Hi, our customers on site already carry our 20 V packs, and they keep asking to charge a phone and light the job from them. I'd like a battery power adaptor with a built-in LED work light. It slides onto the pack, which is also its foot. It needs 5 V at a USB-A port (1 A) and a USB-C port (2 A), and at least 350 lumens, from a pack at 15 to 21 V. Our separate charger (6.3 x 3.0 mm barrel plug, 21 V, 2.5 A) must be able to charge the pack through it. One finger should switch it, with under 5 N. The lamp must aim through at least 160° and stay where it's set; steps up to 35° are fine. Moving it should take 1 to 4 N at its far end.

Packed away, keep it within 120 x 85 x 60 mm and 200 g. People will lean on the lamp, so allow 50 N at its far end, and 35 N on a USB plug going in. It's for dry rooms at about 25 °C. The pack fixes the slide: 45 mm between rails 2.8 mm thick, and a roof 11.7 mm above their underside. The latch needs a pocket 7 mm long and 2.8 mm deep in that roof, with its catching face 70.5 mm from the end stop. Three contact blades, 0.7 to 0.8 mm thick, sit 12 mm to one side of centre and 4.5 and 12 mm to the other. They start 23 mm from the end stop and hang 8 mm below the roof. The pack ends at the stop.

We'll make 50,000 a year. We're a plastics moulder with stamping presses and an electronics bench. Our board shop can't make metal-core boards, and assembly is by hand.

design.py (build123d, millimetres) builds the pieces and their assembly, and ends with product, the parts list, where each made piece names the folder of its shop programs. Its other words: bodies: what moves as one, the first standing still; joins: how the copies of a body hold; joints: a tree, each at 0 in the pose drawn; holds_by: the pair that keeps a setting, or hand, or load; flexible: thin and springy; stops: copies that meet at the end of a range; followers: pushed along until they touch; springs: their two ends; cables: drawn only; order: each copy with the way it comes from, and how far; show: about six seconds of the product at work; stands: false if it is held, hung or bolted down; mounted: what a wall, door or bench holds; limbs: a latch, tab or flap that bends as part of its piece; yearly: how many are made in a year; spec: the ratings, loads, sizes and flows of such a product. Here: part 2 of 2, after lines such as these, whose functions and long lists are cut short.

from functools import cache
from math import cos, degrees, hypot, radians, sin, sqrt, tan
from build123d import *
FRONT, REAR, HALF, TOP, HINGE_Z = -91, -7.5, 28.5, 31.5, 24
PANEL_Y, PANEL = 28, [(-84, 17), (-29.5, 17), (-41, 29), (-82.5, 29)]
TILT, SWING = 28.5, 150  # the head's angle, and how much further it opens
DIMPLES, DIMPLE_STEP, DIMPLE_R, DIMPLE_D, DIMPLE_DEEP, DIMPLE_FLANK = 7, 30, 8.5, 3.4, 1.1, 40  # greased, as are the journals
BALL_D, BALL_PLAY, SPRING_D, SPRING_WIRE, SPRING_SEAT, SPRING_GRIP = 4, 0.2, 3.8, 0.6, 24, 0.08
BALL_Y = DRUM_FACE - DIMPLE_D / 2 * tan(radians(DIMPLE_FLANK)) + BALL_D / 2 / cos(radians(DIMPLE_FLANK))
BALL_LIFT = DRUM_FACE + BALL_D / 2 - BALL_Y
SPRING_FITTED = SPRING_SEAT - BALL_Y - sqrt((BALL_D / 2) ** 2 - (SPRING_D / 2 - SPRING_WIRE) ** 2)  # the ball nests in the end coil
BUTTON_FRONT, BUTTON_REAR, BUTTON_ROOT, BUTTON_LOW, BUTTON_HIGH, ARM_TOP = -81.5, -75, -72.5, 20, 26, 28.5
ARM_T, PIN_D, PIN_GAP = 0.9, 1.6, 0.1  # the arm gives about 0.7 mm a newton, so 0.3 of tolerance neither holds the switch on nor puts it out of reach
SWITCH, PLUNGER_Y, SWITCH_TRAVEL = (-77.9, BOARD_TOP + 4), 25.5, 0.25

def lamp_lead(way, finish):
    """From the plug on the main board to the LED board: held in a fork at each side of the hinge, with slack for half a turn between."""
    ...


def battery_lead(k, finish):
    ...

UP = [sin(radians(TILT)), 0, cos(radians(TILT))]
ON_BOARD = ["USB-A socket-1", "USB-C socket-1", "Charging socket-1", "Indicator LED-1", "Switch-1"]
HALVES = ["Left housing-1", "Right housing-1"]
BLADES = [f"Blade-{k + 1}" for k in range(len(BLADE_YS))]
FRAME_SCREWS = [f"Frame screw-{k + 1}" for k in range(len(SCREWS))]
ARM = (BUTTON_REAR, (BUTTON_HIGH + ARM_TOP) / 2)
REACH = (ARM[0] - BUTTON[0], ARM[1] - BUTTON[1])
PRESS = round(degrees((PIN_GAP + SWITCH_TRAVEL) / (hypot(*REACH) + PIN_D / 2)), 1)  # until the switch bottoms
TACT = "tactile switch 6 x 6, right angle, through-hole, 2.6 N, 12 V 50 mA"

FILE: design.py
product = {
    "name": "Battery power adaptor with LED work light",
    "yearly": 50000,

    "pieces": {
        "Left housing": {"folder": "left_housing", "material": "PC-ABS", "finish": "#b2b2b2 plastic"},
        "Right housing": {"folder": "right_housing", "material": "PC-ABS", "finish": "#b2b2b2 plastic"},
        "Head shell": {"folder": "head_shell", "material": "PA6-GF30", "finish": "#303032 plastic"},
        "Front frame": {"folder": "front_frame", "material": "PC-ABS", "finish": "#d4d5d7 paint"},
        "Lens": {"folder": "lens", "material": "PC", "finish": "white plastic", "flexible": True},
        "Reflector": {"folder": "reflector", "material": "PC", "finish": "white plastic"},
        "LED board": {"folder": "led_board", "material": "FR4"},
        "Heat plate": {"folder": "heat_plate", "material": "aluminium 5052-H32", "finish": "black anodised aluminium"},
        "Main board": {"folder": "main_board", "material": "FR4"},
        "Contact block": {"folder": "contact_block", "material": "PA6-GF30 V0", "finish": "black plastic"},
        "Blade": {"folder": "blade", "material": "brass C260", "finish": "tin"},
        "Detent spring": {"folder": "detent_spring", "material": "spring steel"},
        "Detent ball": {"bought": "BALL 4"},
        "Frame screw": {"bought": "TAPPING 2.2x8"},
        "Hinge screw": {"bought": "TAPPING 3x12"},
        "Housing screw": {"bought": "TAPPING 3x14"},
        "USB-A socket": {"bought": "USB-A receptacle, right angle, flangeless shell 13.1 x 5.7, 5 V 3 A", "finish": "nickel", "inside": "black plastic", "grams": 2},
        "USB-C socket": {"bought": "USB-C receptacle, 6 pins, 5 V 3 A", "finish": "nickel", "inside": "black plastic", "grams": 0.6},
        "Charging socket": {"bought": "DC barrel socket with a round nose, for a 6.3 x 3.0 plug, 24 V 5 A", "finish": "black plastic", "grams": 2},
        "Indicator LED": {"bought": "green LED 3 mm, leads formed for an axis 3.2 above the board, 2 V 20 mA", "finish": "#1d4a2a plastic", "grams": 0.2},
        "Switch": {"bought": TACT, "finish": "black plastic", "grams": 0.1},
        "Switch plunger": {"bought": TACT, "finish": "black plastic", "grams": 0.01},
    },
    "bodies": {
        "base": ["Left housing-1"],
        "head": ["Head shell-1", "Heat plate-1", "LED board-1", "Reflector-1", "Lens-1", "Front frame-1", *FRAME_SCREWS],
        "ball": ["Detent ball-1"],
        "plunger": ["Switch plunger-1"],
    },
    # The glue is a thermal tape on a polyimide film, which keeps the board's copper off the plate
    "joins": [["LED board-1", "Heat plate-1", "glue"], [*HALVES, "snap"],
              *[[blade, "Contact block-1", "overmould"] for blade in BLADES], *[[part, "Main board-1", "solder"] for part in ON_BOARD]],
    "joints": [
        {"name": "tilt", "type": "hinge", "on": "base", "moves": "head", "at": [0, 0, HINGE_Z], "axis": [0, 1, 0], "range": [-TILT, SWING],
         "holds_by": ["Detent ball-1", "Head shell-1"]},
        {"name": "detent", "type": "slide", "on": "base", "moves": "ball", "at": [DIMPLE_R, BALL_Y, HINGE_Z], "axis": [0, 1, 0], "range": [0, round(BALL_LIFT, 2)]},
        {"name": "switch", "type": "slide", "on": "base", "moves": "plunger", "at": [SWITCH[0], -PLUNGER_Y, SWITCH[1]], "axis": [0, 1, 0], "range": [0, SWITCH_TRAVEL]},
    ],
    "limbs": [{"name": "button", "of": "Left housing-1", "box": [[BUTTON_FRONT + 0.3, -HALF - 1, BUTTON_LOW + 0.3], [BUTTON_REAR - 0.3, -PLUNGER_Y, ARM_TOP - 0.3]],
               "at": [ARM[0], ARM_T / 2 - PANEL_Y, ARM[1]], "axis": [REACH[1], 0, -REACH[0]], "range": [0, PRESS]}],
    "stops": [{"joint": "tilt", "at": -TILT, "between": ["Head shell-1", "Left housing-1"]},
              *[{"joint": "tilt", "at": SWING, "between": ["Head shell-1", half]} for half in HALVES]],
    "followers": [{"joint": "detent", "between": ["Detent ball-1", "Head shell-1"], "toward": -1},
                  {"joint": "switch", "between": ["Switch plunger-1", "button"], "toward": -1}],
    "springs": [{"copy": "Detent spring-1", "from": ["base", [DIMPLE_R, SPRING_SEAT, HINGE_Z]], "to": ["ball", [DIMPLE_R, SPRING_SEAT - SPRING_FITTED, HINGE_Z]]}],
    "cables": [lamp_lead(1, "red plastic"), lamp_lead(0, "white plastic"), lamp_lead(-1, "black plastic"),
               battery_lead(0, "black plastic"), battery_lead(1, "yellow plastic"), battery_lead(2, "red plastic")],
    # The left half lies on its outside throughout
    "order": [
        {"put": ["Left housing-1"]},
        # The lamp comes with its leads and plug; they are laid in the barrel's slot and pressed into the fork while the bay is empty
        {"group": "light", "steps": [{"put": ["Heat plate-1"]}, {"put": ["LED board-1"], "from": UP, "travel": 10}]},
        {"group": "lamp", "steps": [
            {"put": ["Head shell-1"]},
            *[{"put": [name], "from": UP, "travel": 20} for name in ("@light", "Reflector-1", "Lens-1", "Front frame-1")],
            {"put": FRAME_SCREWS, "from": UP, "travel": 20}]},
        {"put": ["@lamp"], "from": [0, 1, 0], "travel": 60},
        # Board and contact block are soldered to their three leads on the bench and go in together; then the lamp is plugged in
        {"group": "board", "steps": [
            {"put": ["Main board-1"]},
            {"put": [*ON_BOARD, "Switch plunger-1"], "from": [0, 0, 1], "travel": 15}]},
        {"group": "contacts", "steps": [{"put": BLADES}, {"put": ["Contact block-1"], "from": [0, 0, 1], "travel": 25}]},
        {"put": ["@board", "@contacts"], "from": [0, 1, 0], "travel": 60},
        # The ball lies in a greased dimple, and the right half comes down over it with the spring gripped in its tube
        {"put": ["Detent ball-1"], "from": [0, 1, 0], "travel": 20},
        {"group": "cover", "steps": [{"put": ["Right housing-1"]}, {"put": ["Detent spring-1"], "from": [0, -1, 0], "travel": 30}]},
        {"put": ["@cover"], "from": [0, 1, 0], "travel": 50},
        {"put": ["Hinge screw-1", "Housing screw-1"], "from": [0, 1, 0], "travel": 45},
    ],
    "stands": False, "mounted": HALVES,  # latched on its battery, beyond whose end the open head hangs
    "show": [
        {"move": {"button": PRESS}, "seconds": 0.3}, {"move": {"button": 0}, "seconds": 0.3},
        {"move": {"button": PRESS}, "seconds": 0.3}, {"light": True, "move": {"button": 0}, "seconds": 0.4},
        {"move": {"tilt": 60}, "seconds": 1}, {"move": {"tilt": 120}, "seconds": 1},
        {"move": {"tilt": -TILT}, "seconds": 2}, {"move": {"tilt": 0}, "seconds": 0.7},
    ],
    "spec": {"volts": 20, "watts": 22, "grams": 168,
             "loads": [{"on": "USB-A socket-1", "newtons": 35, "way": [0, 1, 0]}, {"joint": "tilt", "newtons": 50}]},
}
